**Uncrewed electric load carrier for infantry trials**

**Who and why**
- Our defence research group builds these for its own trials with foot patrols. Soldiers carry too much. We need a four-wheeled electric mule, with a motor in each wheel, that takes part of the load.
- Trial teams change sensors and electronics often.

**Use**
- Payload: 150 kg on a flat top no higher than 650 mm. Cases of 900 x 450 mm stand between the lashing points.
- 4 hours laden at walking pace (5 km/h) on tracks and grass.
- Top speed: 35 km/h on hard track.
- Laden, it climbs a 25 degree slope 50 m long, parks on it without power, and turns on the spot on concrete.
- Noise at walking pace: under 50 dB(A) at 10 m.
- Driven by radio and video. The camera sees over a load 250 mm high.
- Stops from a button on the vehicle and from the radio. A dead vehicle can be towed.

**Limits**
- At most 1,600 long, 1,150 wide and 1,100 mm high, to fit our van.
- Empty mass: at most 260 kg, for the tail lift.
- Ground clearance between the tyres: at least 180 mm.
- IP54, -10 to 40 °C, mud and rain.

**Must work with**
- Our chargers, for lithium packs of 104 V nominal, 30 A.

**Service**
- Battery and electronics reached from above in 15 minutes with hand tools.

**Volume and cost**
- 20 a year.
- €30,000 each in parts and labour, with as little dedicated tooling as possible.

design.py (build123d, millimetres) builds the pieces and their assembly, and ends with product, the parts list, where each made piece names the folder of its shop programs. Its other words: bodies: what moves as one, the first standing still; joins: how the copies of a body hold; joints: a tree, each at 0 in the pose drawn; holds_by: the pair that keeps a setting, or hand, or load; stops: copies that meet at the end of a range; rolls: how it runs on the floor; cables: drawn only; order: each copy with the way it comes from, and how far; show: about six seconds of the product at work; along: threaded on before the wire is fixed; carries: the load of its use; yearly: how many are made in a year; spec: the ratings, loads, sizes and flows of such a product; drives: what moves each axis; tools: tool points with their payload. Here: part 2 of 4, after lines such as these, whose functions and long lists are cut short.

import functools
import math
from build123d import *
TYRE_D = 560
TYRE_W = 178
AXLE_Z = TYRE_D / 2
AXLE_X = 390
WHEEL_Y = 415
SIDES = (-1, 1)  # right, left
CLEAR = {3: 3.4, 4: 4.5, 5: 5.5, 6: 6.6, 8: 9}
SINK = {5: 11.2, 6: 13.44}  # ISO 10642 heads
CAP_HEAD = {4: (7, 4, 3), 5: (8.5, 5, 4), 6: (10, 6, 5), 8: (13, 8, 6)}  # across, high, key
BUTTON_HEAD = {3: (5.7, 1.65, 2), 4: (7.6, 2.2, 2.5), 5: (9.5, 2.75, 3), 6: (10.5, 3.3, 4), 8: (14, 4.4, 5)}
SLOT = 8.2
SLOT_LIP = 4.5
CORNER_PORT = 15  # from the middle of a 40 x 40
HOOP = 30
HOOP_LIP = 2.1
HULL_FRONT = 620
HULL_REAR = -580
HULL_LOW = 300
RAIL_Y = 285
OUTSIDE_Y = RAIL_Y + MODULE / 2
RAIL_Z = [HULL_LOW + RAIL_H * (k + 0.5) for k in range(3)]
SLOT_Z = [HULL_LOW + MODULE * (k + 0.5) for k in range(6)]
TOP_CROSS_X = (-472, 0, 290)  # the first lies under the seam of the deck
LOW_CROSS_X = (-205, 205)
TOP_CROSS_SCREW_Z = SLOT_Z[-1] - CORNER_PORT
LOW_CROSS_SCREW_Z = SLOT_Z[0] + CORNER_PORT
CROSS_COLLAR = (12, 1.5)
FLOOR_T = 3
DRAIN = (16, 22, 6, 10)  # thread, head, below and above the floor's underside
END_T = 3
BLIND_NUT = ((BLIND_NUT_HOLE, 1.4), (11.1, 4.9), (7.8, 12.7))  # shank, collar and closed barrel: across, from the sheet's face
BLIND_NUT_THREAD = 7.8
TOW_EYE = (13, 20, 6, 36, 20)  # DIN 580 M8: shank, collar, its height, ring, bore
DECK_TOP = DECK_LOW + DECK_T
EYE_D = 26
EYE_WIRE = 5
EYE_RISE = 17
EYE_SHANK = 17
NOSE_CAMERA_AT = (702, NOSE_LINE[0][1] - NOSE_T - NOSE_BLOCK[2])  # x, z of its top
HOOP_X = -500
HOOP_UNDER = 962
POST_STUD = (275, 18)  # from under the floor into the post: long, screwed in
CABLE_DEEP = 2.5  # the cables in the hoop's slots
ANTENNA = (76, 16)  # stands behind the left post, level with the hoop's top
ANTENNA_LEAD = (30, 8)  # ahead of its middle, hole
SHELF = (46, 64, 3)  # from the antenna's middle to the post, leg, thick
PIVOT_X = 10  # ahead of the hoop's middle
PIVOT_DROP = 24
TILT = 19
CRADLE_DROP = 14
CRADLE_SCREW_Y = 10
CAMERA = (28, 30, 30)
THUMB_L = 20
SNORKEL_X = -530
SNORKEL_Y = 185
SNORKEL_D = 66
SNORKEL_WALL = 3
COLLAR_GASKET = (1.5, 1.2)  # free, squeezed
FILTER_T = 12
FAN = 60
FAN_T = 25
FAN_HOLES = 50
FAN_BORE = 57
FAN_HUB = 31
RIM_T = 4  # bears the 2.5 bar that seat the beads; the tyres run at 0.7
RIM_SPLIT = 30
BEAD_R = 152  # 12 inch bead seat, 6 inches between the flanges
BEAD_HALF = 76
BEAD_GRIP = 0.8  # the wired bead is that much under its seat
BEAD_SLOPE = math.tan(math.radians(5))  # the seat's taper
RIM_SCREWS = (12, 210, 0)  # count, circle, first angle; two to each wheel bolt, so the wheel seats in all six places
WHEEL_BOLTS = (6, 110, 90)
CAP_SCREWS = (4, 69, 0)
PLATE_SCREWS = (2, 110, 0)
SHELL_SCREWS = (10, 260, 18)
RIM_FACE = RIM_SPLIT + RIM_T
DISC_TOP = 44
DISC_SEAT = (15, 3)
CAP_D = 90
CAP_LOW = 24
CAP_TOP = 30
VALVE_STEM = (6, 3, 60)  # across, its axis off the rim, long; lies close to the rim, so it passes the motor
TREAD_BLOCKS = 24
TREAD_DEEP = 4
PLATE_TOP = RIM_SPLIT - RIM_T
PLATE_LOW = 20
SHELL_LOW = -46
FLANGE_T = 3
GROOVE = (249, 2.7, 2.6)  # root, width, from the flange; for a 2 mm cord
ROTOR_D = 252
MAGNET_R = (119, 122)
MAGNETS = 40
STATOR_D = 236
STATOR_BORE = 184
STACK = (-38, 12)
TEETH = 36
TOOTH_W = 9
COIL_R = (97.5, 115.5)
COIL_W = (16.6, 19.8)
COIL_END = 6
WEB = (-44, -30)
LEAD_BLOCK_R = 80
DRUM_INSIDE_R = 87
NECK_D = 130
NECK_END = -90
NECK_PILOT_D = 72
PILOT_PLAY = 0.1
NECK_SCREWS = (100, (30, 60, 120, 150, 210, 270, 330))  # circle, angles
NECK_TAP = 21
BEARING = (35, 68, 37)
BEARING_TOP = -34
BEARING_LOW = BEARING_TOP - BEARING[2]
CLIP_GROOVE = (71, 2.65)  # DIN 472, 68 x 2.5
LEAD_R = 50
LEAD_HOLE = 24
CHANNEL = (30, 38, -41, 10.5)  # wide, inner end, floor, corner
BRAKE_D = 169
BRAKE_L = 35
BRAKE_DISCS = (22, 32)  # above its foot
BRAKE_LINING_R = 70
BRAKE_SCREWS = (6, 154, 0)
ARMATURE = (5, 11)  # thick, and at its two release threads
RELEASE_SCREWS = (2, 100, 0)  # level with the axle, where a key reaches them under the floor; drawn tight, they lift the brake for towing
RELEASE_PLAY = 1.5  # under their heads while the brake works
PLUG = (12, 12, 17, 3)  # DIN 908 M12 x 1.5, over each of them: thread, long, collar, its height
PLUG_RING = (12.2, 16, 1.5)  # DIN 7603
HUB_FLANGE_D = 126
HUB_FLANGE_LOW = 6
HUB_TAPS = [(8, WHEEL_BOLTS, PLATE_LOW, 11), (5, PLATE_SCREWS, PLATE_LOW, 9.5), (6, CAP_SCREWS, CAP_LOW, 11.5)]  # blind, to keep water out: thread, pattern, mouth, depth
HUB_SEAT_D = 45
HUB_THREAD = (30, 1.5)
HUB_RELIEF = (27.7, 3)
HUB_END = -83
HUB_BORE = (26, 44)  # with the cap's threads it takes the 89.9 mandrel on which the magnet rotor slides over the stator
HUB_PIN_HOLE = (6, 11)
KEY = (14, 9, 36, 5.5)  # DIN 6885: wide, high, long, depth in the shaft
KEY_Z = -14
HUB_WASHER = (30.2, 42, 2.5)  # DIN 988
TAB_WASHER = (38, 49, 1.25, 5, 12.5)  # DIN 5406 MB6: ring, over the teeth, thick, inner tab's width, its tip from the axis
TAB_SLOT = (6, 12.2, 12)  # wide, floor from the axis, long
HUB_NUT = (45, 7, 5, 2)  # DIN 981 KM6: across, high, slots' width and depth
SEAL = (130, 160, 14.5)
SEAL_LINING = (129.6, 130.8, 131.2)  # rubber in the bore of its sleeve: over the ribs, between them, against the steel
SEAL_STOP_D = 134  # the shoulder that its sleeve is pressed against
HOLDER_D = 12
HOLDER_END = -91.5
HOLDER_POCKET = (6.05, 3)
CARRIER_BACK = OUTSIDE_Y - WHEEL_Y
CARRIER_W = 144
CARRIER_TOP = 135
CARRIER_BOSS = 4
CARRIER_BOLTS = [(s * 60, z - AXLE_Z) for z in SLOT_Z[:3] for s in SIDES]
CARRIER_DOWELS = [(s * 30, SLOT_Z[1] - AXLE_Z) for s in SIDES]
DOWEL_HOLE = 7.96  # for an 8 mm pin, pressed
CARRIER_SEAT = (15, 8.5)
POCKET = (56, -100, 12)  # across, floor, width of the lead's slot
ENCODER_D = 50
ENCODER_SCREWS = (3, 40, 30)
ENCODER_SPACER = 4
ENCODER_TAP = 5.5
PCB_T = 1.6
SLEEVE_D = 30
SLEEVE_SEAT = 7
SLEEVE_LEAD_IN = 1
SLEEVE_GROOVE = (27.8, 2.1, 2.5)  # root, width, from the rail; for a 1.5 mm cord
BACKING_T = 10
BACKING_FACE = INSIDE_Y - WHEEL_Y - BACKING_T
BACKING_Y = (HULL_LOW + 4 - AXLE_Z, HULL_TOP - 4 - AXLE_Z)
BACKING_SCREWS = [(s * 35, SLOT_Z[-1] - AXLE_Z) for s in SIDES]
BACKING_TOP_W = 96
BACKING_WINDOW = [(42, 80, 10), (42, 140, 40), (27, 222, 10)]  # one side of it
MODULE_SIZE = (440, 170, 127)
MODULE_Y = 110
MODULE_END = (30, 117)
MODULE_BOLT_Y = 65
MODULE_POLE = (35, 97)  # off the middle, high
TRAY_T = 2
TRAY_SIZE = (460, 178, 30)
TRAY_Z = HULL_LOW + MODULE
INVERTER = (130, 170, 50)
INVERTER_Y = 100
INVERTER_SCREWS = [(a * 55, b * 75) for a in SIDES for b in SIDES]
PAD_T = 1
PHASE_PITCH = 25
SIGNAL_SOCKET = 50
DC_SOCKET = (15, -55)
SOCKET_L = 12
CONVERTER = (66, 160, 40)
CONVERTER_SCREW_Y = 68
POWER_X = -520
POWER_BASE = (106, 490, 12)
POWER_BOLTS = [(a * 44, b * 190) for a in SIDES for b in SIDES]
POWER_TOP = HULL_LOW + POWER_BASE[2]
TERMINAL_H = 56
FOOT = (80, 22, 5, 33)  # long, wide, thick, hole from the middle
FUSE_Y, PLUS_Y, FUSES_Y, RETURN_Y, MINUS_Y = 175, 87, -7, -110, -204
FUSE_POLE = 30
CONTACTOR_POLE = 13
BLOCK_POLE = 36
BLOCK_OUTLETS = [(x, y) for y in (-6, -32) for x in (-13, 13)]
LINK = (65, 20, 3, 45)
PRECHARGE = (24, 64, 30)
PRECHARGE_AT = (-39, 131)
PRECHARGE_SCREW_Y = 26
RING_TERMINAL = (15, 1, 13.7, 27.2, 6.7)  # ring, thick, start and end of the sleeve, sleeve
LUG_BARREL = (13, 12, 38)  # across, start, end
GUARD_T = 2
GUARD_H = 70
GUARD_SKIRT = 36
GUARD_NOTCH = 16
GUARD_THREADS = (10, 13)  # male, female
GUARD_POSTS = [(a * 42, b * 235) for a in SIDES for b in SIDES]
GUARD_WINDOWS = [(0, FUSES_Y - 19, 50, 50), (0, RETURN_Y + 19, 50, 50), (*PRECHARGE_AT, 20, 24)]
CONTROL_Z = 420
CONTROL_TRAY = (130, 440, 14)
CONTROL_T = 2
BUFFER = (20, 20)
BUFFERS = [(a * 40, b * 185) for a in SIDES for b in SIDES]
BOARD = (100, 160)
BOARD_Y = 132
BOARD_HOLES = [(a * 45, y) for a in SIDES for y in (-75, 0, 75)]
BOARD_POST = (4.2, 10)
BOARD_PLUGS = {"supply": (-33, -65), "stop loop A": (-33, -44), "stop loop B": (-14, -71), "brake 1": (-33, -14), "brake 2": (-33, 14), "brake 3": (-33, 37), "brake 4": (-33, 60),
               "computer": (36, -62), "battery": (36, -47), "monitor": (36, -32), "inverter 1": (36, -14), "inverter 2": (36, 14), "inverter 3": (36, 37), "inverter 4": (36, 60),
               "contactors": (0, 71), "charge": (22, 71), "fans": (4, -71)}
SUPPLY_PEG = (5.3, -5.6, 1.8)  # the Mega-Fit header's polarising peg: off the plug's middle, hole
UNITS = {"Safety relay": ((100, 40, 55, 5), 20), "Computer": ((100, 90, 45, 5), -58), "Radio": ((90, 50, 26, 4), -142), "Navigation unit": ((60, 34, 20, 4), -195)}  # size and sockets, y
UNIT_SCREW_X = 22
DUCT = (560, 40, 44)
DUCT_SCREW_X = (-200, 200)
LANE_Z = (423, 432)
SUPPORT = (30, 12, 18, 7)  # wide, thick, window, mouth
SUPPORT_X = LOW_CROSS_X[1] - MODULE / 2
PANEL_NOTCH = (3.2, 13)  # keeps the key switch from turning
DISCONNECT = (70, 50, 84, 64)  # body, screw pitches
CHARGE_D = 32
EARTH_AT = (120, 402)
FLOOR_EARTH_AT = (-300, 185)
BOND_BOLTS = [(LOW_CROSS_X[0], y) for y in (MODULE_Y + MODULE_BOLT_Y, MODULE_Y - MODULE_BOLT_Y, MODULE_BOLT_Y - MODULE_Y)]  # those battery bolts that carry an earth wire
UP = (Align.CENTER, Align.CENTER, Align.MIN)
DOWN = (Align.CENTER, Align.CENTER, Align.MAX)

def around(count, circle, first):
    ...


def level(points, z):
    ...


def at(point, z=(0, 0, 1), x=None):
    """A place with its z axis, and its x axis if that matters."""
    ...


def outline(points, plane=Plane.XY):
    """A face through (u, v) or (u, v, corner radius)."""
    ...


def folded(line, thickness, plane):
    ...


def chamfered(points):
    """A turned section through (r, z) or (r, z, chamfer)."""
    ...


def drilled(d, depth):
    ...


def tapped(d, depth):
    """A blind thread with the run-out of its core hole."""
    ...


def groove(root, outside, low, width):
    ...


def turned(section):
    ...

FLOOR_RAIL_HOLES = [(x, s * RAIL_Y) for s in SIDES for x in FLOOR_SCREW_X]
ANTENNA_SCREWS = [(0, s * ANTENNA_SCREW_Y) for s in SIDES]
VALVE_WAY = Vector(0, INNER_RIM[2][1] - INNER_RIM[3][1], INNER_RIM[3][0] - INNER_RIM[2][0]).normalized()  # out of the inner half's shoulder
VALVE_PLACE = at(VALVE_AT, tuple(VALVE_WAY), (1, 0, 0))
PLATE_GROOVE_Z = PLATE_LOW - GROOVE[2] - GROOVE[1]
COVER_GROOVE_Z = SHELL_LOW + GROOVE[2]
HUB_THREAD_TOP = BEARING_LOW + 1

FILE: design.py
HUB = chamfered([(0, HUB_END), (HUB_THREAD[0] / 2, HUB_END, 1.2), (HUB_THREAD[0] / 2, HUB_THREAD_TOP), (BEARING[0] / 2 + 0.005, HUB_THREAD_TOP, 1), (BEARING[0] / 2 + 0.005, BEARING_TOP),  # k6
                 (HUB_SEAT_D / 2 - 0.015, BEARING_TOP, 0.8), (HUB_SEAT_D / 2 - 0.015, HUB_FLANGE_LOW), (HUB_FLANGE_D / 2, HUB_FLANGE_LOW, 0.5), (HUB_FLANGE_D / 2, PLATE_LOW, 0.5),
                 ((CAP_D - PILOT_PLAY) / 2, PLATE_LOW), ((CAP_D - PILOT_PLAY) / 2, CAP_LOW, 0.5), (0, CAP_LOW)])


def make_hub():
    with BuildPart() as hub:
        revolve(outline(HUB, Plane.XZ), Axis.Z)
        revolve(groove(HUB_RELIEF[0], HUB_THREAD[0], HUB_THREAD_TOP - HUB_RELIEF[1], HUB_RELIEF[1]), Axis.Z, mode=Mode.SUBTRACT)
        with Locations((0, 0, CAP_LOW)):
            drilled(*HUB_BORE)
        with Locations(at((0, 0, HUB_END), (0, 0, -1))):
            drilled(*HUB_PIN_HOLE)
            drilled(HUB_PIN_HOLE[0] - 0.2, HUB_PIN_HOLE[1] + 1)
        for d, pattern, top, depth in HUB_TAPS:
            with Locations(*level(around(*pattern), top)):
                tapped(d, depth)
        with BuildSketch(Plane((0, HUB_SEAT_D / 2 - KEY[3], KEY_Z), (0, 0, 1), (0, 1, 0))):
            SlotOverall(KEY[2], KEY[0])
        extrude(amount=KEY[1], mode=Mode.SUBTRACT)
        with BuildSketch(Plane((0, TAB_SLOT[1], HUB_END), (0, 0, 1), (0, 1, 0))):  # for the tab washer
            SlotOverall(2 * TAB_SLOT[2], TAB_SLOT[0])
        extrude(amount=TAB_SLOT[0], mode=Mode.SUBTRACT)
    return hub.part


MAGNET_HOLDER = chamfered([(0, HOLDER_END), (HOLDER_D / 2, HOLDER_END, 0.5), (HOLDER_D / 2, HUB_END), (HUB_PIN_HOLE[0] / 2 + 0.015, HUB_END), (HUB_PIN_HOLE[0] / 2 + 0.015, HUB_END + 9, 0.5), (0, HUB_END + 9)])


def make_magnet_holder():
    with BuildPart() as holder:
        revolve(outline(MAGNET_HOLDER, Plane.XZ), Axis.Z)
        with Locations(at((0, 0, HOLDER_END), (0, 0, -1))):
            drilled(*HOLDER_POCKET)
    return holder.part


DRUM_R = STATOR_BORE / 2 - 0.03
STATOR_CARRIER = chamfered([(NECK_PILOT_D / 2, NECK_END, 0.5), (NECK_D / 2, NECK_END, 1.5), (NECK_D / 2, SHELL_LOW), (SEAL_STOP_D / 2, SHELL_LOW), (SEAL_STOP_D / 2, WEB[0]),
                            (STATOR_BORE / 2 + 3, WEB[0], 0.5), (STATOR_BORE / 2 + 3, STACK[0]), (DRUM_R, STACK[0]),
                            (DRUM_R, STACK[1], 1), (DRUM_INSIDE_R, STACK[1], 0.5), (DRUM_INSIDE_R, WEB[1] + 1.5), (BRAKE_D / 2 + 0.1, WEB[1] + 1.5, 0.5), (BRAKE_D / 2 + 0.1, WEB[1]),
                            (BEARING[1] / 2 - 4, WEB[1], 0.5), (BEARING[1] / 2 - 4, BEARING_TOP), (BEARING[1] / 2 - 0.03, BEARING_TOP), (BEARING[1] / 2 - 0.03, NECK_END + CARRIER_BOSS + 1, 0.8),  # still tight when warm
                            (NECK_PILOT_D / 2, NECK_END + CARRIER_BOSS + 1)])
NECK_HOLES = [p for angle in NECK_SCREWS[1] for p in around(1, NECK_SCREWS[0], angle)]
RELEASE_HOLES = around(*RELEASE_SCREWS)


def make_stator_carrier():
    with BuildPart() as carrier:
        revolve(outline(STATOR_CARRIER, Plane.XZ), Axis.Z)
        revolve(groove(BEARING[1] - 1, CLIP_GROOVE[0], BEARING_LOW - CLIP_GROOVE[1], CLIP_GROOVE[1]), Axis.Z, mode=Mode.SUBTRACT)
        with BuildSketch(Plane.XY.offset(CHANNEL[2])):  # leads the wires under the brake, and keys the stator
            with Locations((0, CHANNEL[1])):
                RectangleRounded(CHANNEL[0], STATOR_BORE / 2, CHANNEL[3], align=(Align.CENTER, Align.MIN))
        extrude(amount=STACK[1] - CHANNEL[2], mode=Mode.SUBTRACT)
        with Locations((0, LEAD_R, WEB[1])):
            drilled(LEAD_HOLE, WEB[1] - NECK_END)
        with Locations(*level(around(*BRAKE_SCREWS), WEB[1])):
            drilled(6, WEB[1] - WEB[0])
        with Locations(*level(RELEASE_HOLES, WEB[1])):
            drilled(CLEAR[5], WEB[1] - NECK_END)
        with Locations(*[at(p, (0, 0, -1)) for p in level(NECK_HOLES, NECK_END)]):
            tapped(8, NECK_TAP)
    return carrier.part


def carrier_sketch():
    half = CARRIER_W / 2
    waist = 25
    touch = math.atan2(waist, half) - math.acos(NECK_D / 2 / math.hypot(half, waist))  # where the flank meets the round foot
    foot = (NECK_D / 2 * math.cos(touch), NECK_D / 2 * math.sin(touch))
    side = [foot, (half, waist, 20), (half, CARRIER_TOP, 12)]
    with BuildSketch() as sketch:
        Circle(NECK_D / 2)
        add(outline(side + [(-p[0], *p[1:]) for p in side[::-1]]))
    return sketch.sketch


def make_wheel_carrier():
    with BuildPart() as carrier:
        extrude(Plane.XY.offset(CARRIER_BACK) * carrier_sketch(), amount=NECK_END - CARRIER_BACK)
        with Locations((0, 0, NECK_END)):
            Cylinder((NECK_PILOT_D - PILOT_PLAY) / 2, CARRIER_BOSS, align=UP)
        chamfer(carrier.edges().group_by(Axis.Z)[-1], 0.5)
        with BuildSketch(Plane.XY.offset(POCKET[1])):  # the encoder's room, and the way for its cable
            Circle(POCKET[0] / 2)
            Rectangle(POCKET[2], LEAD_R, align=(Align.CENTER, Align.MIN))
        extrude(amount=-POCKET[1], mode=Mode.SUBTRACT)
        with Locations(*level(around(*ENCODER_SCREWS), POCKET[1])):
            tapped(3, ENCODER_TAP)
        for d, places in ((8, CARRIER_BOLTS), (DOWEL_HOLE, CARRIER_DOWELS), (CLEAR[8], NECK_HOLES), (PLUG[0], RELEASE_HOLES), (LEAD_HOLE, [(0, LEAD_R)])):
            with Locations(*level(places, NECK_END)):
                drilled(d, NECK_END - CARRIER_BACK)
        with Locations(*[at(p, (0, 0, -1)) for p in level(NECK_HOLES, CARRIER_BACK)]):
            drilled(*CARRIER_SEAT)
        with Locations(at((0, LEAD_R, CARRIER_BACK), (0, 0, -1))):
            drilled(SLEEVE_D, SLEEVE_SEAT + 0.5)
            Cone(SLEEVE_D / 2, SLEEVE_D / 2 + SLEEVE_LEAD_IN, SLEEVE_LEAD_IN, align=DOWN, mode=Mode.SUBTRACT)
    return carrier.part


def backing_sketch():
    side = [(CARRIER_W / 2, BACKING_Y[0], 8), (CARRIER_W / 2, CARRIER_TOP, 20), (BACKING_TOP_W / 2, BACKING_Y[1], 8)]
    with BuildSketch() as sketch:
        add(outline(side + [(-p[0], *p[1:]) for p in side[::-1]]))
        add(outline(BACKING_WINDOW + [(-p[0], *p[1:]) for p in BACKING_WINDOW[::-1]]), mode=Mode.SUBTRACT)
        with Locations(*CARRIER_BOLTS, *BACKING_SCREWS):
            Circle(CLEAR[8] / 2, mode=Mode.SUBTRACT)
        with Locations((0, LEAD_R)):
            Circle(SLEEVE_D / 2 + 0.5, mode=Mode.SUBTRACT)
    return sketch.sketch


def make_backing_plate():
    with BuildPart() as plate:
        extrude(backing_sketch(), amount=BACKING_T)
    return plate.part


SLEEVE_R = (SLEEVE_D - PILOT_PLAY) / 2
SLEEVE_GROOVE_Z = CARRIER_BACK + SLEEVE_GROOVE[2]
CABLE_SLEEVE = chamfered([(LEAD_HOLE / 2, BACKING_FACE - 3, 1), (SLEEVE_D / 2 + 3, BACKING_FACE - 3, 0.5), (SLEEVE_D / 2 + 3, BACKING_FACE), (SLEEVE_R, BACKING_FACE),
                          (SLEEVE_R, CARRIER_BACK + SLEEVE_SEAT, 0.6), (LEAD_HOLE / 2, CARRIER_BACK + SLEEVE_SEAT, 0.4)])


def make_cable_sleeve():
    """Stays in the hull; the motor is pushed on over its O-ring."""
    with BuildPart() as sleeve:
        revolve(outline(CABLE_SLEEVE, Plane.XZ), Axis.Z)
        revolve(groove(SLEEVE_GROOVE[0], SLEEVE_D, SLEEVE_GROOVE_Z, SLEEVE_GROOVE[1]), Axis.Z, mode=Mode.SUBTRACT)
    return sleeve.part


def make_encoder_board():
    with BuildPart() as board:
        with BuildSketch():
            Circle(ENCODER_D / 2)
            with Locations(*around(*ENCODER_SCREWS)):
                Circle(1.6, mode=Mode.SUBTRACT)
        extrude(amount=PCB_T)
    return board.part


# ================================================================ Trays and the power panel
def channel_line(width, height, thickness):
    """The inner face of a U whose underside is z = 0."""
    return [(-width / 2, height), (-width / 2, thickness, thickness), (width / 2, thickness, thickness), (width / 2, height)]


TRAY_LINE = channel_line(*TRAY_SIZE[1:], TRAY_T)
TRAY_HOLES = [(x, s * MODULE_BOLT_Y) for x in LOW_CROSS_X for s in SIDES]


def make_battery_tray():
    with BuildPart() as tray:
        extrude(folded(TRAY_LINE, TRAY_T, Plane.YZ), amount=TRAY_SIZE[0] / 2, both=True)
        with Locations(*level(TRAY_HOLES, TRAY_T)):
            drilled(CLEAR[6], TRAY_T)
    return tray.part


CONTROL_LINE = channel_line(CONTROL_TRAY[0], CONTROL_TRAY[2], CONTROL_T)
BOARD_POSTS = [(x, BOARD_Y + y) for x, y in BOARD_HOLES]
UNIT_HOLES = [(s * UNIT_SCREW_X, y) for _, y in UNITS.values() for s in SIDES]
CONTROL_HOLES = [(CLEAR[6], BUFFERS), (CLEAR[4], UNIT_HOLES), (BOARD_POST[0], BOARD_POSTS)]


def make_control_tray():
    with BuildPart() as tray:
        extrude(folded(CONTROL_LINE, CONTROL_T, Plane.XZ), amount=CONTROL_TRAY[1] / 2, both=True)
        for d, places in CONTROL_HOLES:
            with Locations(*level(places, CONTROL_T)):
                drilled(d, CONTROL_T)
    return tray.part


def make_controller_board():
    with BuildPart() as board:
        with BuildSketch():
            RectangleRounded(*BOARD, 3)
            with Locations(*BOARD_HOLES):
                Circle(1.6, mode=Mode.SUBTRACT)
            with Locations(Pos(*BOARD_PLUGS["supply"]) * Pos(*SUPPLY_PEG[:2])):
                Circle(SUPPLY_PEG[2] / 2, mode=Mode.SUBTRACT)
        extrude(amount=PCB_T)
    return board.part


FOOT_HOLES = [(s * FOOT[3], y) for y in (FUSE_Y, PLUS_Y, FUSES_Y, RETURN_Y, MINUS_Y) for s in SIDES]
PRECHARGE_HOLES = [(PRECHARGE_AT[0], PRECHARGE_AT[1] + s * PRECHARGE_SCREW_Y) for s in SIDES]
POWER_TAPS = [(6, POWER_BOLTS), (5, FOOT_HOLES + PRECHARGE_HOLES + GUARD_POSTS)]


def make_power_base():
    with BuildPart() as base:
        Box(*POWER_BASE, align=UP)
        for d, places in POWER_TAPS:
            with Locations(*level(places, POWER_BASE[2])):
                drilled(d, POWER_BASE[2])
    return base.part


LUG_Y = (FUSE_Y + FUSE_POLE, MINUS_Y - CONTACTOR_POLE)
GUARD_LINE = [(-POWER_BASE[0] / 2, GUARD_T), (POWER_BASE[0] / 2, GUARD_T, GUARD_T), (POWER_BASE[0] / 2, -GUARD_SKIRT)]
NOTCH_Z = TERMINAL_H + LUG_BARREL[0] / 2 - GUARD_H - 3  # the middle of its round end


def guard_windows():
    with BuildSketch() as sketch:
        with Locations(*GUARD_POSTS):
            Circle(CLEAR[5] / 2)
        for x, y, wide, long in GUARD_WINDOWS:  # over insulated plugs only
            with Locations((x, y)):
                RectangleRounded(wide, long, 5)
    return sketch.sketch


def make_power_guard():
    """Covers the live terminals from above and from the front; the rear plate and the rails stand close on the other sides."""
    with BuildPart() as guard:
        extrude(folded(GUARD_LINE, GUARD_T, Plane.XZ), amount=POWER_BASE[1] / 2, both=True)
        extrude(guard_windows(), amount=GUARD_T, mode=Mode.SUBTRACT)
        with BuildSketch(Plane.YZ.offset(POWER_BASE[0] / 2)):  # for the battery's cables
            with Locations(*[(y, NOTCH_Z - GUARD_SKIRT) for y in LUG_Y]):
                SlotCenterToCenter(2 * GUARD_SKIRT, GUARD_NOTCH, rotation=90)
        extrude(amount=-GUARD_T, mode=Mode.SUBTRACT)
    return guard.part


def link_sketch():
    with BuildSketch() as sketch:
        RectangleRounded(LINK[1], LINK[0], 4)
        with GridLocations(0, LINK[3], 1, 2):
            Circle(CLEAR[8] / 2, mode=Mode.SUBTRACT)
    return sketch.sketch


def make_busbar_link():
    with BuildPart() as link:
        extrude(link_sketch(), amount=LINK[2])
    return link.part


def support_sketch():
    """y is the height above the ground. The cables are pressed in through the mouth."""
    wide, _, window, mouth = SUPPORT
    middle = sum(LANE_Z) / 2
    with BuildSketch() as sketch:
        with Locations((0, HULL_LOW)):
            RectangleRounded(wide, middle + wide / 2 - HULL_LOW, 3, align=(Align.CENTER, Align.MIN))
        with Locations((0, middle)):
            RectangleRounded(window, window, 4, mode=Mode.SUBTRACT)
            Rectangle(mouth, wide, align=(Align.CENTER, Align.MIN), mode=Mode.SUBTRACT)
    return sketch.sketch


def make_cable_support():
    """Stands on the floor, against a crossmember."""
    with BuildPart() as support:
        extrude(support_sketch(), amount=SUPPORT[1])
        with Locations((0, SLOT_Z[0], SUPPORT[1])):
            drilled(CLEAR[6], SUPPORT[1])
    return support.part


# ================================================================ Bought: wheel
def make_tyre():
    """As mounted and inflated: the air presses the beads against the flanges."""
    half, top = TYRE_W / 2, TYRE_D / 2
    bead = [(165, BEAD_HALF - 10), *[(BEAD_R - BEAD_GRIP - z * BEAD_SLOPE, BEAD_HALF - z) for z in (13, 4)], (BEAD_R + 4, BEAD_HALF + 0.1), (163, BEAD_HALF + 0.6), (168, BEAD_HALF + 3)]
    outside = [bead[-1], (184, half - 3), (208, half), (238, half - 7), (top - 19, half - 26), (top - 5, half - 56)]
    inside = [bead[0], (186, half - 11), (208, half - 7), (234, half - 14), (top - 27, half - 32), (top - 15, half - 59)]
    flip = lambda points: [(r, -z) for r, z in points[::-1]]
    cut = [(top - TREAD_DEEP - 2, 22), (top - TREAD_DEEP - 8, half - 47), (top - TREAD_DEEP - 18, half - 28), (246, half - 14), (246, half), (top + 2, half), (top + 2, 22)]
    with BuildPart() as tyre:
        with BuildSketch(Plane.XZ):
            with BuildLine():
                Spline(*outside, (top, 0), *flip(outside))
                Spline(*inside, (top - 10, 0), *flip(inside))
                Polyline(*bead)
                Polyline(*flip(bead))
            make_face()
            with Locations(*[(top, s * 22) for s in SIDES]):
                Rectangle(2 * TREAD_DEEP + 5, 5, mode=Mode.SUBTRACT)
        revolve(axis=Axis.Z)
        for section, start in ((cut, 2), (flip(cut), 2 + 180 / TREAD_BLOCKS)):  # shoulder grooves, staggered
            notch = revolve(outline(section, Plane.XZ), Axis.Z, 2, mode=Mode.PRIVATE)
            with PolarLocations(0, TREAD_BLOCKS, start):
                add(notch, mode=Mode.SUBTRACT)
    return tyre.part


def make_valve():
    """Clamp-in valve; its stem runs along the wheel's axis."""
    along = Vector(0, math.sqrt(1 - VALVE_WAY.Z ** 2), VALVE_WAY.Z)
    with BuildPart() as valve:
        Cylinder(5.5, 2, align=UP)
        Cylinder(4, RIM_T + 4.2, align=DOWN)
        with Locations((0, 0, VALVE_STEM[1])):
            Sphere(VALVE_STEM[0] / 2 + 0.1)
        with Locations(at((0, 0, VALVE_STEM[1]), tuple(along), (1, 0, 0))):
            Cylinder(VALVE_STEM[0] / 2, VALVE_STEM[2], align=UP)
    return valve.part


def make_stator_core():
    with BuildPart() as core:
        with BuildSketch(Plane.XY.offset(STACK[0])):
            Circle(STATOR_D / 2)
            Circle(STATOR_D / 2 - 2, mode=Mode.SUBTRACT)
            with PolarLocations(STATOR_D / 2 - 1, TEETH, 180 / TEETH):
                Rectangle(4, 3, mode=Mode.SUBTRACT)
            Circle(COIL_R[0] - 0.5)
            with PolarLocations(sum(COIL_R) / 2, TEETH):
                Rectangle(COIL_R[1] - COIL_R[0] + 3, TOOTH_W)
            Circle(STATOR_BORE / 2, mode=Mode.SUBTRACT)
            with Locations((0, STATOR_BORE / 2 - 1)):
                Rectangle(CHANNEL[0] - 0.2, 4)  # key
        extrude(amount=STACK[1] - STACK[0])
        chamfer(core.edges().filter_by(GeomType.CIRCLE).group_by(Axis.Z)[0].sort_by(SortBy.LENGTH)[-1], 0.5)
    return core.part


def make_stator_winding():
    stack = STACK[1] - STACK[0]
    with BuildPart() as coil:
        for r, wide in zip(COIL_R, COIL_W):
            with BuildSketch(Plane((r, 0, sum(STACK) / 2), (0, 1, 0), (1, 0, 0))):
                RectangleRounded(wide, stack + 2 * COIL_END, 6)
        loft(ruled=True)
        with Locations((0, 0, STACK[0])):
            Box(STATOR_D, TOOTH_W, stack, align=UP, mode=Mode.SUBTRACT)
    with BuildPart() as winding:
        revolve(groove(2 * COIL_R[0] - 3, 2 * COIL_R[0] + 5, STACK[0] - COIL_END + 0.5, 4.5), Axis.Z)  # ring that joins the coils
        with PolarLocations(0, TEETH):
            add(coil.part)
        extrude(outline([(LEAD_BLOCK_R + r, z) for r, z in ((0, -40.6), (17, -40.6), (17, -38.3), (8, -38.3), (8, -31), (0, -31))], Plane.YZ), amount=14, both=True)  # the leads' block
    return winding.part


def make_motor_rotor():
    with BuildPart() as rotor:
        with BuildSketch(Plane.XY.offset(STACK[0])):
            Circle(ROTOR_D / 2 - 0.03)
            Circle(MAGNET_R[1], mode=Mode.SUBTRACT)
            with PolarLocations(MAGNET_R[0] + 2, MAGNETS):
                Rectangle(4, 16)
        extrude(amount=STACK[1] - STACK[0])
    return rotor.part


def bearing_ring(inner, outer):
    with BuildPart() as ring:
        revolve(outline(chamfered([(r, z, 1) for r, z in ((inner, BEARING_LOW), (outer, BEARING_LOW), (outer, BEARING_TOP), (inner, BEARING_TOP))]), Plane.XZ), Axis.Z)
    return ring.part


BALL_CIRCLE = (BEARING[0] + BEARING[1]) / 2
BALL_ROWS = (BEARING_LOW + 10, BEARING_TOP - 10)


def make_bearing_outer_ring():
    with BuildPart() as ring:
        add(bearing_ring(BALL_CIRCLE / 2 + 2, BEARING[1] / 2))
        with Locations(*[(0, 0, z) for z in BALL_ROWS]):
            Torus(BALL_CIRCLE / 2, 4.5, mode=Mode.SUBTRACT)
    return ring.part


def make_bearing_inner_ring():
    with BuildPart() as ring:
        add(bearing_ring(BEARING[0] / 2, BALL_CIRCLE / 2 - 2))
        with Locations(*[(0, 0, z) for z in BALL_ROWS]):
            Torus(BALL_CIRCLE / 2, 4.47)  # the two rows of balls
    return ring.part


def make_circlip():
    with BuildPart() as clip:
        with BuildSketch():
            Circle(CLIP_GROOVE[0] / 2)
            with Locations((0, -1.2)):
                Circle(CLIP_GROOVE[0] / 2 - 4.9, mode=Mode.SUBTRACT)
            with Locations(*[(s * 7.5, -30.7) for s in SIDES]):
                Circle(3.3)
                Circle(1.5, mode=Mode.SUBTRACT)
            Rectangle(9, CLIP_GROOVE[0], align=(Align.CENTER, Align.MAX), mode=Mode.SUBTRACT)
        extrude(amount=2.5)
    return clip.part


ARMATURE_TOP = WEB[1] + BRAKE_DISCS[0]


def make_brake_body():
    """Coil body, armature and end plate; the discs run in the gap between the spacers."""
    low, top, r = WEB[1], WEB[1] + BRAKE_L, BRAKE_D / 2
    gap = ARMATURE_TOP - ARMATURE[0]
    with BuildPart() as body:
        revolve(outline(chamfered([(38, low), (r, low, 0.6), (r, gap - 1), (r - 2, gap - 1), (r - 2, gap), (r, gap), (r, ARMATURE_TOP), (42, ARMATURE_TOP), (42, gap), (38, gap)]), Plane.XZ), Axis.Z)
        revolve(groove(90, BRAKE_D, low + BRAKE_DISCS[1], BRAKE_L - BRAKE_DISCS[1]), Axis.Z)
        with Locations(*level(around(*BRAKE_SCREWS), top)):
            Cylinder(5.5, BRAKE_L - 2, align=DOWN)
            drilled(6.4, BRAKE_L)
        with Locations(*[at(p, (0, 0, -1)) for p in level(RELEASE_HOLES, low)]):
            drilled(CLEAR[5], BRAKE_DISCS[0] - ARMATURE[1])
            drilled(5, BRAKE_DISCS[0])
    return body.part


def make_brake_rotor():
    low, top = BEARING_TOP + 0.2, HUB_FLANGE_LOW - 0.2
    disc = (ARMATURE_TOP + 0.1, WEB[1] + BRAKE_DISCS[1] - 0.1)
    with BuildPart() as rotor:
        revolve(outline(chamfered([(HUB_SEAT_D / 2, low), (24, low), (24, low + 5), (30, low + 5), (30, disc[0]), (BRAKE_LINING_R, disc[0]), (BRAKE_LINING_R, disc[1]), (30, disc[1]), (30, top),
                                   (HUB_SEAT_D / 2, top, 1)]), Plane.XZ), Axis.Z)
        with Locations((0, 0, top)):
            Box(KEY[0] + 0.04, HUB_SEAT_D / 2 + 3.8, top - low, align=(Align.CENTER, Align.MIN, Align.MAX), mode=Mode.SUBTRACT)
    return rotor.part


def make_key():
    with BuildPart() as key:
        with BuildSketch():
            SlotOverall(KEY[2] - 0.2, KEY[0])
        extrude(amount=KEY[1])
    return key.part


def plain_ring(bore, outside, height):
    with BuildPart() as ring:
        Cylinder(outside / 2, height, align=UP)
        Cylinder(bore / 2, height, align=UP, mode=Mode.SUBTRACT)
    return ring.part


def make_hub_nut():
    across, high, slot, deep = HUB_NUT
    with BuildPart() as nut:
        add(plain_ring(HUB_THREAD[0], across, high))
        with PolarLocations(across / 2, 4):
            Box(2 * deep, slot, high, align=UP, mode=Mode.SUBTRACT)
    return nut.part


def make_tab_washer():
    """The inner tab lies in the hub's slot, and one tooth is bent into a slot of the nut."""
    ring, teeth, thick, tab, tip = TAB_WASHER
    bend = HUB_NUT[0] / 2 - HUB_NUT[3] + 0.05
    with BuildPart() as washer:
        with BuildSketch():
            Circle(ring / 2)
            with PolarLocations(ring / 2, 13, 90):
                Rectangle(teeth - ring, tab - 1)
            Circle(HUB_THREAD[0] / 2 + 0.1, mode=Mode.SUBTRACT)
            with Locations((0, -tip)):
                Rectangle(tab, 4, align=(Align.CENTER, Align.MAX))
            with Locations((0, bend + thick)):
                Rectangle(tab, tab, align=(Align.CENTER, Align.MIN), mode=Mode.SUBTRACT)
        extrude(amount=thick)
        with Locations((0, bend + thick / 2, thick)):
            Box(tab - 1, thick, 3, align=UP)
    return washer.part


def make_shaft_seal():
    """The cassette's case, which turns with the cover; its lips are packed with grease. The mud side is z = 0."""
    r, out, w = SEAL[0] / 2 + 1.5, SEAL[1] / 2, SEAL[2]
    lip = lambda z: [(r + 3, z + 1.5), (r - 0.2, z), (r - 0.2, z - 0.6), (r + 3, z)]
    section = [(out - 0.7, 0), (out + 0.1, 1), (out + 0.1, w - 1), (out - 0.7, w), (r + 3, w), *lip(12), *lip(9), *lip(6), (r + 3, 4.5), (r + 6, 4.5), (r + 8, 2.3), (r + 8.8, 2.3), (r + 7.5, 4.5),
               (r + 6, 7), (r + 6, w - 2.5), (out - 2.2, w - 2.5), (out - 2.2, 0)]
    return turned(section)


def make_seal_sleeve():
    """The cassette's ground track, which stands on the neck; its flange and the case make a labyrinth."""
    r, w, bore = SEAL[0] / 2, SEAL[2], SEAL_LINING[2] / 2
    return turned([(bore, 1), (SEAL[1] / 2 - 2.8, 1), (SEAL[1] / 2 - 2.8, 2.5), (r + 1.5, 2.5), (r + 1.5, w), (bore, w)])


def make_seal_lining():
    """Vulcanised into the sleeve. Its three ribs grip and seal on the aluminium neck, in frost as in heat."""
    tip, root, back = (d / 2 for d in SEAL_LINING)
    ribs = [point for z in (2, 6, 10) for point in ((root, z), (tip, z + 0.5), (tip, z + 1), (root, z + 2.5))]
    return turned([(back, SEAL[2]), (back, 1), (root, 1), *ribs, (root, SEAL[2])])


def make_o_ring(bore, cord):
    with BuildPart() as ring:
        Torus((bore + cord) / 2, cord / 2)
    return ring.part


def make_pin(d, length):
    with BuildPart() as pin:
        Cylinder(d / 2, length, align=UP)
        chamfer(pin.edges().filter_by(GeomType.CIRCLE), min(d / 10, length / 15))
    return pin.part


# ================================================================ Bought: fasteners
@functools.cache
def make_screw(name):
    standard, size = name.split()
    d, length = map(int, size[1:].split("x"))
    if standard == "ISO4762":
        across, high, key = CAP_HEAD[d]
        top, head = high, [(across / 2, 0), (across / 2, high * 0.9), (across / 2 - high * 0.1, high)]
    elif standard == "ISO7380":
        across, high, key = BUTTON_HEAD[d]
        top, head = high, [(across / 2, 0), (across / 2, high * 0.15), (across * 0.45, high * 0.42), (across * 0.35, high * 0.74), (across * 0.23, high)]
    else:
        high, key = (SINK[d] - d) / 2, BUTTON_HEAD[d][2]
        top, head = 0, [(SINK[d] / 2, 0)]
    with BuildPart() as screw:
        revolve(outline([(0, -length), (d * 0.4, -length), (d / 2, d * 0.1 - length), (d / 2, top - high), *head, (0, top)], Plane.XZ), Axis.Z)
        with BuildSketch(Plane.XY.offset(top)):
            RegularPolygon(key / 2, 6, major_radius=False)
        extrude(amount=-high * 0.55, mode=Mode.SUBTRACT)
    return screw.part


def make_fan_screw():
    with BuildPart() as screw:
        revolve(outline([(0, -45), (0.4, -45), (1.95, -42), (1.95, 0), (3.7, 0), (3.7, 1.9), (2.45, 3.2), (0, 3.2)], Plane.XZ), Axis.Z)
    return screw.part


def make_nut(d, flats, height):
    with BuildPart() as nut:
        with BuildSketch():
            RegularPolygon(flats / 2, 6, major_radius=False)
            Circle(d / 2, mode=Mode.SUBTRACT)
        extrude(amount=height)
    return nut.part


def make_blind_nut():
    shank, collar, barrel = BLIND_NUT
    with BuildPart() as nut:
        Cylinder(shank[0] / 2, shank[1], align=DOWN)
        Cylinder(collar[0] / 2, collar[1], align=UP)
        Cylinder(barrel[0] / 2, barrel[1], align=UP)
        with Locations(at((0, 0, -shank[1]), (0, 0, -1))):
            tapped(6, BLIND_NUT_THREAD)
    return nut.part


def make_lock_nut():
    with BuildPart() as nut:
        add(make_nut(8, 13, 6.8))
        add(plain_ring(8, 11.6, 9.2))  # holds the nylon insert
    return nut.part


def make_stud():
    with BuildPart() as stud:
        Cylinder(4, POST_STUD[0], align=DOWN)
        chamfer(stud.edges().group_by(Axis.Z)[0], 0.6)
    return stud.part


def make_slot_nut(d):
    """Its shoulders bear under the lips at z = 0; the slot runs along x."""
    half = [(3.9, 1.2), (3.9, 0), (6.75, 0), (6.75, -4), (4.35, -6.4)]
    with BuildPart() as nut:
        extrude(outline(half + [(-u, v) for u, v in half[::-1]], Plane.YZ.offset(-8)), amount=22, dir=(1, 0, 0))
        with Locations((11.6, 0, -5.95)):
            Sphere(1.75)  # sprung ball
        Cylinder(d / 2, 20, mode=Mode.SUBTRACT)
    return nut.part


def make_hammer_nut():
    half = [(3.9, 1.6), (3.9, 0), (8, 0), (8, -2.4), (6.2, -4.2)]
    with BuildPart() as nut:
        extrude(outline(half + [(-u, v) for u, v in half[::-1]], Plane.YZ), amount=3.9, both=True)
        Cylinder(2.5, 20, mode=Mode.SUBTRACT)
    return nut.part


def make_eye_bolt():
    with BuildPart() as eye:
        Cylinder(3, EYE_SHANK, align=DOWN)
        Cylinder(6.5, 2, align=UP)
        with Locations((0, 0, 2)):
            Cone(5, 3.2, 5, align=UP)
        with Locations(Location((0, 0, EYE_RISE), (90, 0, 90))):
            Torus((EYE_D - EYE_WIRE) / 2, EYE_WIRE / 2)
    return eye.part

def make_tow_eye():
    shank, collar, high, ring, bore = TOW_EYE
    wire = (ring - bore) / 2
    with BuildPart() as eye:
        Cylinder(4, shank, align=DOWN)
        chamfer(eye.edges().group_by(Axis.Z)[0], 0.7)
        Cylinder(collar / 2, high / 2, align=UP)
        with Locations((0, 0, high / 2)):
            Cone(collar / 2 - 0.2, 2.2, high / 2, align=UP)
        with Locations(Location((0, 0, ring / 2 + 0.5), (90, 0, 0))):
            Torus((ring - wire) / 2, wire / 2)
    return eye.part


def make_release_plug():
    d, long, collar, high = PLUG
    with BuildPart() as plug:
        revolve(outline(chamfered([(0, -long), (d / 2, -long, 1), (d / 2, 0), (collar / 2, 0), (collar / 2, high, 0.5), (0, high)]), Plane.XZ), Axis.Z)
        with BuildSketch(Plane.XY.offset(high)):
            RegularPolygon(3, 6, major_radius=False)
        extrude(amount=-7, mode=Mode.SUBTRACT)
    return plug.part


def make_drain_nut():
    """Castellated underneath, so that the floor drains dry."""
    with BuildPart() as nut:
        add(make_nut(DRAIN[0], DRAIN[1], 6))
        with PolarLocations(DRAIN[0] / 2, 3, 30):
            Box(DRAIN[0], 4, 1.5, align=UP, mode=Mode.SUBTRACT)
    return nut.part


def make_thumb_screw():
    with BuildPart() as screw:
        Cylinder(2.5, THUMB_L, align=DOWN)
        Cylinder(4.5, 18, align=UP)
        with BuildSketch(Plane.XY.offset(18)):
            Circle(7.5)
            with PolarLocations(9, 6):
                Circle(2.8, mode=Mode.SUBTRACT)
        extrude(amount=11)
    return screw.part


def make_guard_post():
    with BuildPart() as post:
        with BuildSketch():
            RegularPolygon(4, 6, major_radius=False)
        extrude(amount=GUARD_H)
        Cylinder(2.5, GUARD_THREADS[0], align=DOWN)
        with Locations((0, 0, GUARD_H)):
            drilled(5, GUARD_THREADS[1])
    return post.part


def make_buffer():
    with BuildPart() as buffer:
        Cylinder(BUFFER[0] / 2, BUFFER[1], align=UP)
        with Locations(at((0, 0, BUFFER[1])), at((0, 0, 0), (0, 0, -1))):
            drilled(6, 8)
    return buffer.part


# ================================================================ Bought: electrics
def case(size, radius=4):
    with BuildPart() as box:
        with BuildSketch():
            RectangleRounded(*size[:2], radius)
        extrude(amount=size[2])
        chamfer(box.edges().group_by(Axis.Z)[-1], 1)
    return box.part


def socket(d, length=SOCKET_L):
    """A keyed socket with its plug home."""
    Cylinder(d / 2, length / 2, align=UP)
    Cylinder(d / 2 - 1.5, length, align=UP)


def underside(points):
    return [at((x, y, 0), (0, 0, -1)) for x, y in points]


def make_camera():
    with BuildPart() as camera:
        Box(*CAMERA, align=DOWN)
        fillet(camera.edges(), 2)
        with Locations(at((CAMERA[0] / 2, 0, -CAMERA[2] / 2), (1, 0, 0))):
            Cylinder(8, 6, align=UP)
        with Locations(at((CAMERA[0] / 2 + 6, 0, -CAMERA[2] / 2), (1, 0, 0))):
            drilled(12, 1)
        with GridLocations(0, 2 * CRADLE_SCREW_Y, 1, 2):
            drilled(3, 6)
    return camera.part


def make_battery_module():
    long, wide, high = MODULE_SIZE
    cells = long - 2 * MODULE_END[0]
    with BuildPart() as module:
        Box(cells, wide - 6, MODULE_END[1], align=UP)
        with GridLocations(cells / 14, 0, 14, 1):
            Box(cells / 14 - 2, wide, MODULE_END[1] - 4, align=UP)  # cells
        with GridLocations(long - MODULE_END[0], 0, 2, 1):
            Box(MODULE_END[0], wide, MODULE_END[1], align=UP)  # end plates
        with Locations((0, 0, MODULE_END[1])):
            add(case((cells, wide - 4, high - MODULE_END[1])))  # cover over the management board
        with Locations(*[at((-long / 2, s * MODULE_POLE[0], MODULE_POLE[1]), (-1, 0, 0)) for s in SIDES]):
            socket(22)
        with Locations(at((long / 2, 0, MODULE_POLE[1]), (1, 0, 0))):
            socket(14)
        with Locations(*level(TRAY_HOLES, high)):
            drilled(CLEAR[6], high)
    return module.part


def make_inverter():
    long, wide, high = INVERTER
    with BuildPart() as inverter:
        add(case(INVERTER, 6))
        with Locations((0, 20, high)):
            with GridLocations(10, 0, 11, 1):
                Box(2.5, 100, 6, align=UP)  # fins
        for d, xs in ((16, (-PHASE_PITCH, 0, PHASE_PITCH)), (13, (-SIGNAL_SOCKET, SIGNAL_SOCKET))):
            with Locations(*[at((x, wide / 2, AXLE_Z + LEAD_R - HULL_LOW - PAD_T), (0, 1, 0)) for x in xs]):
                socket(d)
        with Locations(*[(s * DC_SOCKET[0], DC_SOCKET[1], high) for s in SIDES]):
            socket(18)
        with Locations(*underside(INVERTER_SCREWS)):
            drilled(6, 12)
    return inverter.part


def make_thermal_pad():
    with BuildPart() as pad:
        with BuildSketch():
            RectangleRounded(*INVERTER[:2], 6)
            with Locations(*INVERTER_SCREWS):
                Circle(3.5, mode=Mode.SUBTRACT)
        extrude(amount=PAD_T)
    return pad.part


def make_converter():
    with BuildPart() as converter:
        add(case(CONVERTER))
        with Locations(*[at((0, s * CONVERTER[1] / 2, CONVERTER[2] / 2), (0, s, 0)) for s in SIDES]):
            socket(16)
        with Locations(*underside([(0, s * CONVERTER_SCREW_Y) for s in SIDES])):
            drilled(6, 12)
    return converter.part


def power_part(body, poles):
    """A part of the power panel: its body on a foot with two holes, with M8 terminals on top."""
    with BuildPart() as part:
        add(body)
        with BuildSketch():
            SlotOverall(*FOOT[:2])
            with GridLocations(2 * FOOT[3], 0, 2, 1):
                Circle(CLEAR[5] / 2, mode=Mode.SUBTRACT)
        extrude(amount=FOOT[2])
        with Locations(*[(0, y, TERMINAL_H) for y in poles]):
            Cylinder(8.5, 6, align=DOWN)
            drilled(8, 14)
    return part.part


def make_main_fuse():
    with BuildPart() as holder:
        add(case((40, 2 * FUSE_POLE + 24, TERMINAL_H - 4)))
        with Locations(at((0, 0, TERMINAL_H - 8), (0, 1, 0))):
            Cylinder(11, 34)
    return power_part(holder.part, (-FUSE_POLE, FUSE_POLE))


def make_contactor():
    with BuildPart() as can:
        Cylinder(26, TERMINAL_H - 4, align=UP)
        fillet(can.edges().group_by(Axis.Z)[-1], 2)
        with Locations((0, 0, TERMINAL_H - 4)):
            Box(36, 3, 12, align=UP)  # barrier between the poles
    return power_part(can.part, (-CONTACTOR_POLE, CONTACTOR_POLE))


def make_branch_block():
    with BuildPart() as block:
        add(case((52, 2 * BLOCK_POLE + 24, TERMINAL_H - 4)))
        with Locations(*level(BLOCK_OUTLETS, TERMINAL_H - 4)):
            socket(18)
    return power_part(block.part, (BLOCK_POLE,))


def make_precharge_unit():
    with BuildPart() as unit:
        add(case(PRECHARGE, 2))
        with Locations(*[(0, s * PRECHARGE_SCREW_Y, PRECHARGE[2]) for s in SIDES]):
            drilled(CLEAR[5], PRECHARGE[2])
            Box(PRECHARGE[0], 12, PRECHARGE[2] - FOOT[2], align=DOWN, mode=Mode.SUBTRACT)
    return unit.part


def make_cable_lug():
    """35 mm2, M8, with its barrel in a heat-shrink sleeve; the cable leaves along x."""
    across, start, end = LUG_BARREL
    with BuildPart() as lug:
        with BuildSketch():
            with Locations((5, 0)):
                SlotOverall(28, 18)
            Circle(4.2, mode=Mode.SUBTRACT)
        extrude(amount=LINK[2])
        with Locations(at((start, 0, across / 2 + 0.1), (1, 0, 0))):
            Cylinder(across / 2, end - start, align=UP)
    return lug.part


def make_ring_terminal(screw=8):
    """The wire leaves along x."""
    ring, thick, start, end, sleeve = RING_TERMINAL
    with BuildPart() as terminal:
        with BuildSketch():
            Circle(ring / 2)
            Rectangle(start + 1, 4.8, align=(Align.MIN, Align.CENTER))
            Circle(screw / 2 + 0.2, mode=Mode.SUBTRACT)
        extrude(amount=thick)
        with Locations(at((start, 0, sleeve / 2 + 0.1), (1, 0, 0))):
            Cylinder(sleeve / 2, end - start, align=UP)
    return terminal.part


def make_cable_clip():
    """The profile's face is z = 0, and the cable runs along x."""
    lip = SLOT / 2 - 0.05
    half = [(lip + 1.5, 1), (lip + 1.5, 0), (lip, 0), (lip, -HOOP_LIP), (lip + 0.65, -HOOP_LIP), (lip - 0.5, -5), (1.5, -5), (1.5, -CABLE_DEEP)]
    with BuildPart() as clip:
        with BuildSketch(Plane.YZ):
            add(outline(half + [(-u, v) for u, v in half[::-1]]))
            with Locations((0, -CABLE_DEEP)):
                Circle(2, mode=Mode.SUBTRACT)
        extrude(amount=6, both=True)
    return clip.part


def make_unit(size):
    """A cased unit, with a row of sockets on top."""
    with BuildPart() as unit:
        add(case(size, 3))
        with Locations((0, 0, size[2])):
            with GridLocations(size[0] / size[3] - 2, 0, size[3], 1):
                socket(11, 8)
        with Locations(*underside([(s * UNIT_SCREW_X, 0) for s in SIDES])):
            drilled(4, 9)
    return unit.part


def make_duct():
    """Slotted wiring duct, open on top; its back is y = 0."""
    long, deep, high = DUCT
    with BuildPart() as duct:
        with Locations((0, deep / 2, 0)):
            Box(long, deep, high)
        with Locations((0, deep / 2, 1.5)):
            Box(long, deep - 3, high, mode=Mode.SUBTRACT)
        with Locations((0, deep, -8)):
            with GridLocations(50, 0, 11, 1):
                Box(13, 4, high, align=UP, mode=Mode.SUBTRACT)
        with Locations(*[at((x, 1.5, 0), (0, 1, 0)) for x in DUCT_SCREW_X]):
            drilled(CLEAR[6], 1.5)
    return duct.part


def make_air_filter():
    with BuildPart() as pad:
        Cylinder(SNORKEL_D / 2 - SNORKEL_WALL, FILTER_T, align=UP)
    return pad.part


def make_fan_frame():
    with BuildPart() as frame:
        with BuildSketch():
            RectangleRounded(FAN, FAN, 4)
            Circle(FAN_BORE / 2, mode=Mode.SUBTRACT)
            with GridLocations(FAN_HOLES, FAN_HOLES, 2, 2):
                Circle(2.15, mode=Mode.SUBTRACT)
        extrude(amount=FAN_T)
        Cylinder(FAN_HUB / 2, 3, align=UP)
        with PolarLocations((FAN_BORE + FAN_HUB) / 4, 3):
            Box((FAN_BORE - FAN_HUB) / 2 + 2, 4, 3, align=UP)
    return frame.part


def make_fan_rotor():
    with BuildPart() as rotor:
        with Locations((0, 0, 3)):
            Cylinder(FAN_HUB / 2, FAN_T - 4, align=UP)
        with Locations(*[Rot(0, 0, 360 * k / 7) * Location((20, 0, 14), (50, 0, 0)) for k in range(7)]):
            Box(14, 20, 1.2)
    return rotor.part


def make_stop_body():
    """The panel's face is z = 0; 22.3 hole."""
    with BuildPart() as body:
        Cylinder(14.75, 11, align=UP)
        Cylinder(11, 13, align=DOWN)
        with Locations((0, 0, 11)):
            Cylinder(9, 9, align=UP)
        with Locations((0, 0, 20)):
            Cylinder(20, 19, align=UP)
        fillet(body.edges().group_by(Axis.Z)[-1], 9)
    return body.part


def make_key_switch():
    with BuildPart() as body:
        Cylinder(15, 9, align=UP)
        chamfer(body.edges().group_by(Axis.Z)[-1], 1.5)
        Cylinder(11, 13, align=DOWN)
        Box(PANEL_NOTCH[0] - 0.4, PANEL_NOTCH[1] - 0.4, 2, align=(Align.CENTER, Align.MAX, Align.MAX))
        with Locations((0, 0, 9)):
            Box(2, 8, 6, align=DOWN, mode=Mode.SUBTRACT)
    return body.part


def make_contacts(count):
    """Ring nut and contact blocks of a 22 mm switch."""
    with BuildPart() as contacts:
        with Locations((0, 0, -END_T)):
            Cylinder(14.5, 10, align=DOWN)
        with Locations((0, 0, -13)):
            Box(29.5, 29.5, 6, align=DOWN)
            with GridLocations(10, 0, count, 1):
                Box(9.7, 38, 34, align=DOWN)
        drilled(22, 13)
    return contacts.part


def make_disconnect():
    wide, high, pitch_x, pitch_y = DISCONNECT
    with BuildPart() as disconnect:
        add(case((pitch_x + 14, pitch_y + 14, 8), 6))
        with Locations((0, 0, 8)):
            add(case((wide - 6, high - 6, 18)))
        with Locations((0, 0, 26)):
            Box(wide - 14, 10, 10, align=UP)  # grip of the plug
        with BuildSketch():
            RectangleRounded(wide, high, 4)
        extrude(amount=-40)
        with Locations(*[at((s * 18, 0, -40), (0, 0, -1)) for s in SIDES]):
            socket(22)
        with Locations(*underside([(a * pitch_x / 2, b * pitch_y / 2) for a in SIDES for b in SIDES])):
            drilled(5, 7.5)
    return disconnect.part


def panel_fitting(thread, head, high, long):
    with BuildPart() as fitting:
        Cylinder(head / 2, high, align=UP)
        fillet(fitting.edges().group_by(Axis.Z)[-1], high / 4)
        Cylinder(thread / 2, long, align=DOWN)
    return fitting.part


def make_charge_socket():
    return panel_fitting(CHARGE_D, 44, 20, 30)


def make_antenna():
    with BuildPart() as antenna:
        Cylinder(ANTENNA[0] / 2, ANTENNA[1], align=UP)
        fillet(antenna.edges().group_by(Axis.Z)[-1], 4)
        with Locations((ANTENNA_LEAD[0], 0)):
            Cylinder(ANTENNA_LEAD[1] / 2 - 0.5, SHELF[2], align=DOWN)
        with Locations(*underside(ANTENNA_SCREWS)):
            drilled(4, 9)
    return antenna.part


# ================================================================ Where the copies stand
HERE = [Location()]
X, Y, Z = (1, 0, 0), (0, 1, 0), (0, 0, 1)
BACK, RIGHT, BELOW = (-1, 0, 0), (0, -1, 0), (0, 0, -1)
CORNERS = [(a, s) for a in (1, -1) for s in SIDES]
WHEEL_NAMES = ["front right wheel", "front left wheel", "rear right wheel", "rear left wheel"]
WHEELS = [at((a * AXLE_X, s * WHEEL_Y, AXLE_Z), (0, s, 0), (-s, 0, 0)) for a, s in CORNERS]
INVERTERS = [Location((a * AXLE_X, s * INVERTER_Y, HULL_LOW + PAD_T), (0, 0, 90 - 90 * s)) for a, s in CORNERS]
INNER_HALF = Location((0, 0, PLATE_TOP), (0, 180, 0))
PIVOT = Pos(HOOP_X + PIVOT_X, 0, HOOP_UNDER - PIVOT_DROP)
CRADLE_PLACE = PIVOT * Rot(0, TILT, 0)
CAMERA_PLACE = CRADLE_PLACE * Pos(0, 0, -CRADLE_DROP)
NOSE_CAMERA_PLACE = Pos(NOSE_CAMERA_AT[0], 0, NOSE_CAMERA_AT[1])
POWER = Pos(POWER_X, 0, POWER_TOP)
BLOCKS = [POWER * Pos(0, FUSES_Y), POWER * Location((0, RETURN_Y, 0), (0, 0, 180))]
CONTROL = at((HULL_FRONT - BUFFER[1], 0, CONTROL_Z), BACK, Z)
LINK_Y = (FUSE_Y - FUSE_POLE - LINK[3] / 2, FUSES_Y + BLOCK_POLE + LINK[3] / 2, RETURN_Y - BLOCK_POLE - LINK[3] / 2)
BATTERY_BOLTS = [(x, s * MODULE_Y + y) for s in SIDES for x, y in TRAY_HOLES]
CROSS_ROWS = ((LOW_CROSS_X, LOW_CROSS_SCREW_Z), (TOP_CROSS_X[::2], TOP_CROSS_SCREW_Z), (TOP_CROSS_X[1:2], TOP_CROSS_SCREW_Z))
CROSS_MOUTHS = [at((x + e * CORNER_PORT, s * OUTSIDE_Y, z), (0, s, 0)) for xs, z in CROSS_ROWS for x in xs for e in SIDES for s in SIDES]
CROSS_HEADS = [mouth * Pos(0, 0, CROSS_COLLAR[1]) for mouth in CROSS_MOUTHS]
RAILS = ("Lower rail", "Middle rail", "Top rail")
TAP_Y = (FUSE_Y - FUSE_POLE, PLUS_Y - CONTACTOR_POLE, LUG_Y[1])  # the precharge unit's plus, output and minus
TERMINAL_Y = [y + s * LINK[3] / 2 for y in LINK_Y for s in SIDES] + list(LUG_Y)
SUPPORTS = [at((a * SUPPORT_X, 0, 0), (-a, 0, 0), (0, -a, 0)) for a in SIDES]
ANTENNA_PLACE = Pos(HOOP_X - HOOP / 2 - SHELF[0], RAIL_Y, HOOP_UNDER + HOOP - ANTENNA[1])
EARTHS = [at((HULL_REAR, *EARTH_AT), X, RIGHT), at((*FLOOR_EARTH_AT, HULL_LOW), Z, RIGHT)]  # on the inner faces of the rear plate and the floor
BONDS = [at((x, y, TRAY_Z + TRAY_T + MODULE_END[1]), Z, BACK) for x, y in BOND_BOLTS]
SNORKELS = [Pos(SNORKEL_X, s * SNORKEL_Y, DECK_TOP + COLLAR_GASKET[1]) for s in SIDES]


def heads(points, z, way=Z, frame=Location()):
    return [frame * at(p, way) for p in level(points, z)]


def on_rear_plate(y, z, depth=0):
    return at((HULL_REAR - END_T + depth, y, z), BACK)


FIXED = {  # in each wheel's frame, standing with the hull
    "Stator carrier": HERE, "Bearing outer ring": HERE, "Stator core": HERE, "Stator winding": HERE, "Brake body": HERE, "Wheel carrier": HERE, "Cable sleeve": [Pos(0, LEAD_R)],
    "Circlip": [Pos(0, 0, BEARING_LOW - 2.5)],
    "Brake screw": heads(around(*BRAKE_SCREWS), WEB[1] + BRAKE_L),
    "Neck screw": heads(NECK_HOLES, CARRIER_BACK + CARRIER_SEAT[1], BELOW),
    "Release screw": heads(RELEASE_HOLES, NECK_END - RELEASE_PLAY, BELOW),
    "Plug ring": heads(RELEASE_HOLES, CARRIER_BACK, BELOW),
    "Release plug": heads(RELEASE_HOLES, CARRIER_BACK - PLUG_RING[2], BELOW),
    **dict.fromkeys(("Seal sleeve", "Seal lining"), [Pos(0, 0, SHELL_LOW - SEAL[2])]),
    "Carrier dowel": heads(CARRIER_DOWELS, CARRIER_BACK - 4),
    "Encoder spacer": heads(around(*ENCODER_SCREWS), POCKET[1]),
    "Encoder board": [Pos(0, 0, POCKET[1] + ENCODER_SPACER)],
    "Encoder screw": heads(around(*ENCODER_SCREWS), POCKET[1] + ENCODER_SPACER + PCB_T),
    "Backing plate": [Pos(0, 0, BACKING_FACE)],
    "Carrier bolt": heads(CARRIER_BOLTS, BACKING_FACE, BELOW),
    "Carrier sleeve": heads(CARRIER_BOLTS, CARRIER_BACK),
    "Sleeve O-ring": [Pos(0, LEAD_R, SLEEVE_GROOVE_Z + SLEEVE_GROOVE[1] / 2)],
    "Backing screw": heads(BACKING_SCREWS, BACKING_FACE, BELOW),
    "Backing nut": heads(BACKING_SCREWS, BACKING_FACE + BACKING_T + SLOT_LIP, BELOW),
}
TURNING = {  # in each wheel's frame, turning with it
    "Hub": HERE, "Magnet holder": HERE, "Bearing inner ring": HERE, "Brake rotor": HERE, "Rotor plate": HERE, "Rotor shell": HERE, "Motor rotor": HERE, "Rotor cover": HERE,
    "Hub cap": HERE, "Face ring": HERE, "Centre disc": HERE, "Tyre": HERE,
    "Brake key": [at((0, HUB_SEAT_D / 2 - KEY[3], KEY_Z), Y, Z)],
    "Encoder magnet": [Pos(0, 0, HOLDER_END)],
    "Hub washer": [Pos(0, 0, BEARING_LOW - HUB_WASHER[2])],
    "Tab washer": [at((0, 0, BEARING_LOW - HUB_WASHER[2]), BELOW)],
    "Hub nut": [at((0, 0, BEARING_LOW - HUB_WASHER[2] - TAB_WASHER[2]), BELOW)],
    "Shell O-ring": [Pos(0, 0, z + GROOVE[1] / 2) for z in (PLATE_GROOVE_Z, COVER_GROOVE_Z)],
    "Shell screw": heads(around(*SHELL_SCREWS), PLATE_LOW + FLANGE_T),
    "Cover screw": heads(around(*SHELL_SCREWS), SHELL_LOW - FLANGE_T, BELOW),
    "Shaft seal": [Pos(0, 0, SHELL_LOW - SEAL[2])],
    "Plate screw": heads(around(*PLATE_SCREWS), PLATE_TOP),
    "Cap screw": heads(around(*CAP_SCREWS), CAP_TOP),
    "Cap plug screw": [Pos(0, 0, CAP_TOP)],
    "Outer rim": [Pos(0, 0, RIM_FACE)],
    "Inner rim": [INNER_HALF],
    **dict.fromkeys(("Rim O-ring", "Seal band"), [Pos(0, 0, RIM_SPLIT)]),
    "Valve": [INNER_HALF * VALVE_PLACE * Pos(0, 0, 0.1)],
    "Valve nut": [INNER_HALF * VALVE_PLACE * at((0, 0, -RIM_T), BELOW)],
    "Rim screw": heads(around(*RIM_SCREWS), PLATE_TOP, BELOW),
    "Wheel bolt": heads(around(*WHEEL_BOLTS), DISC_TOP - DISC_SEAT[1]),
}
PLACES = {
    **{name: [wheel * p for wheel in WHEELS for p in places] for name, places in {**FIXED, **TURNING}.items()},
    **{name: [Pos(0, s * RAIL_Y, z) for s in SIDES] for name, z in zip(RAILS, RAIL_Z)},
    "Crossmember": [at((x, 0, SLOT_Z[0]), RIGHT) for x in LOW_CROSS_X] + [at((x, 0, SLOT_Z[-1]), Y) for x in TOP_CROSS_X],
    "Cross sleeve": CROSS_MOUTHS,
    "Cross screw": CROSS_HEADS[:-4],
    "Bright cross screw": CROSS_HEADS[-4:],
    "Floor": HERE,
    "Floor screw": heads(FLOOR_RAIL_HOLES, HULL_LOW - FLOOR_T, BELOW),
    "Floor nut": heads(FLOOR_RAIL_HOLES, HULL_LOW + SLOT_LIP, BELOW),
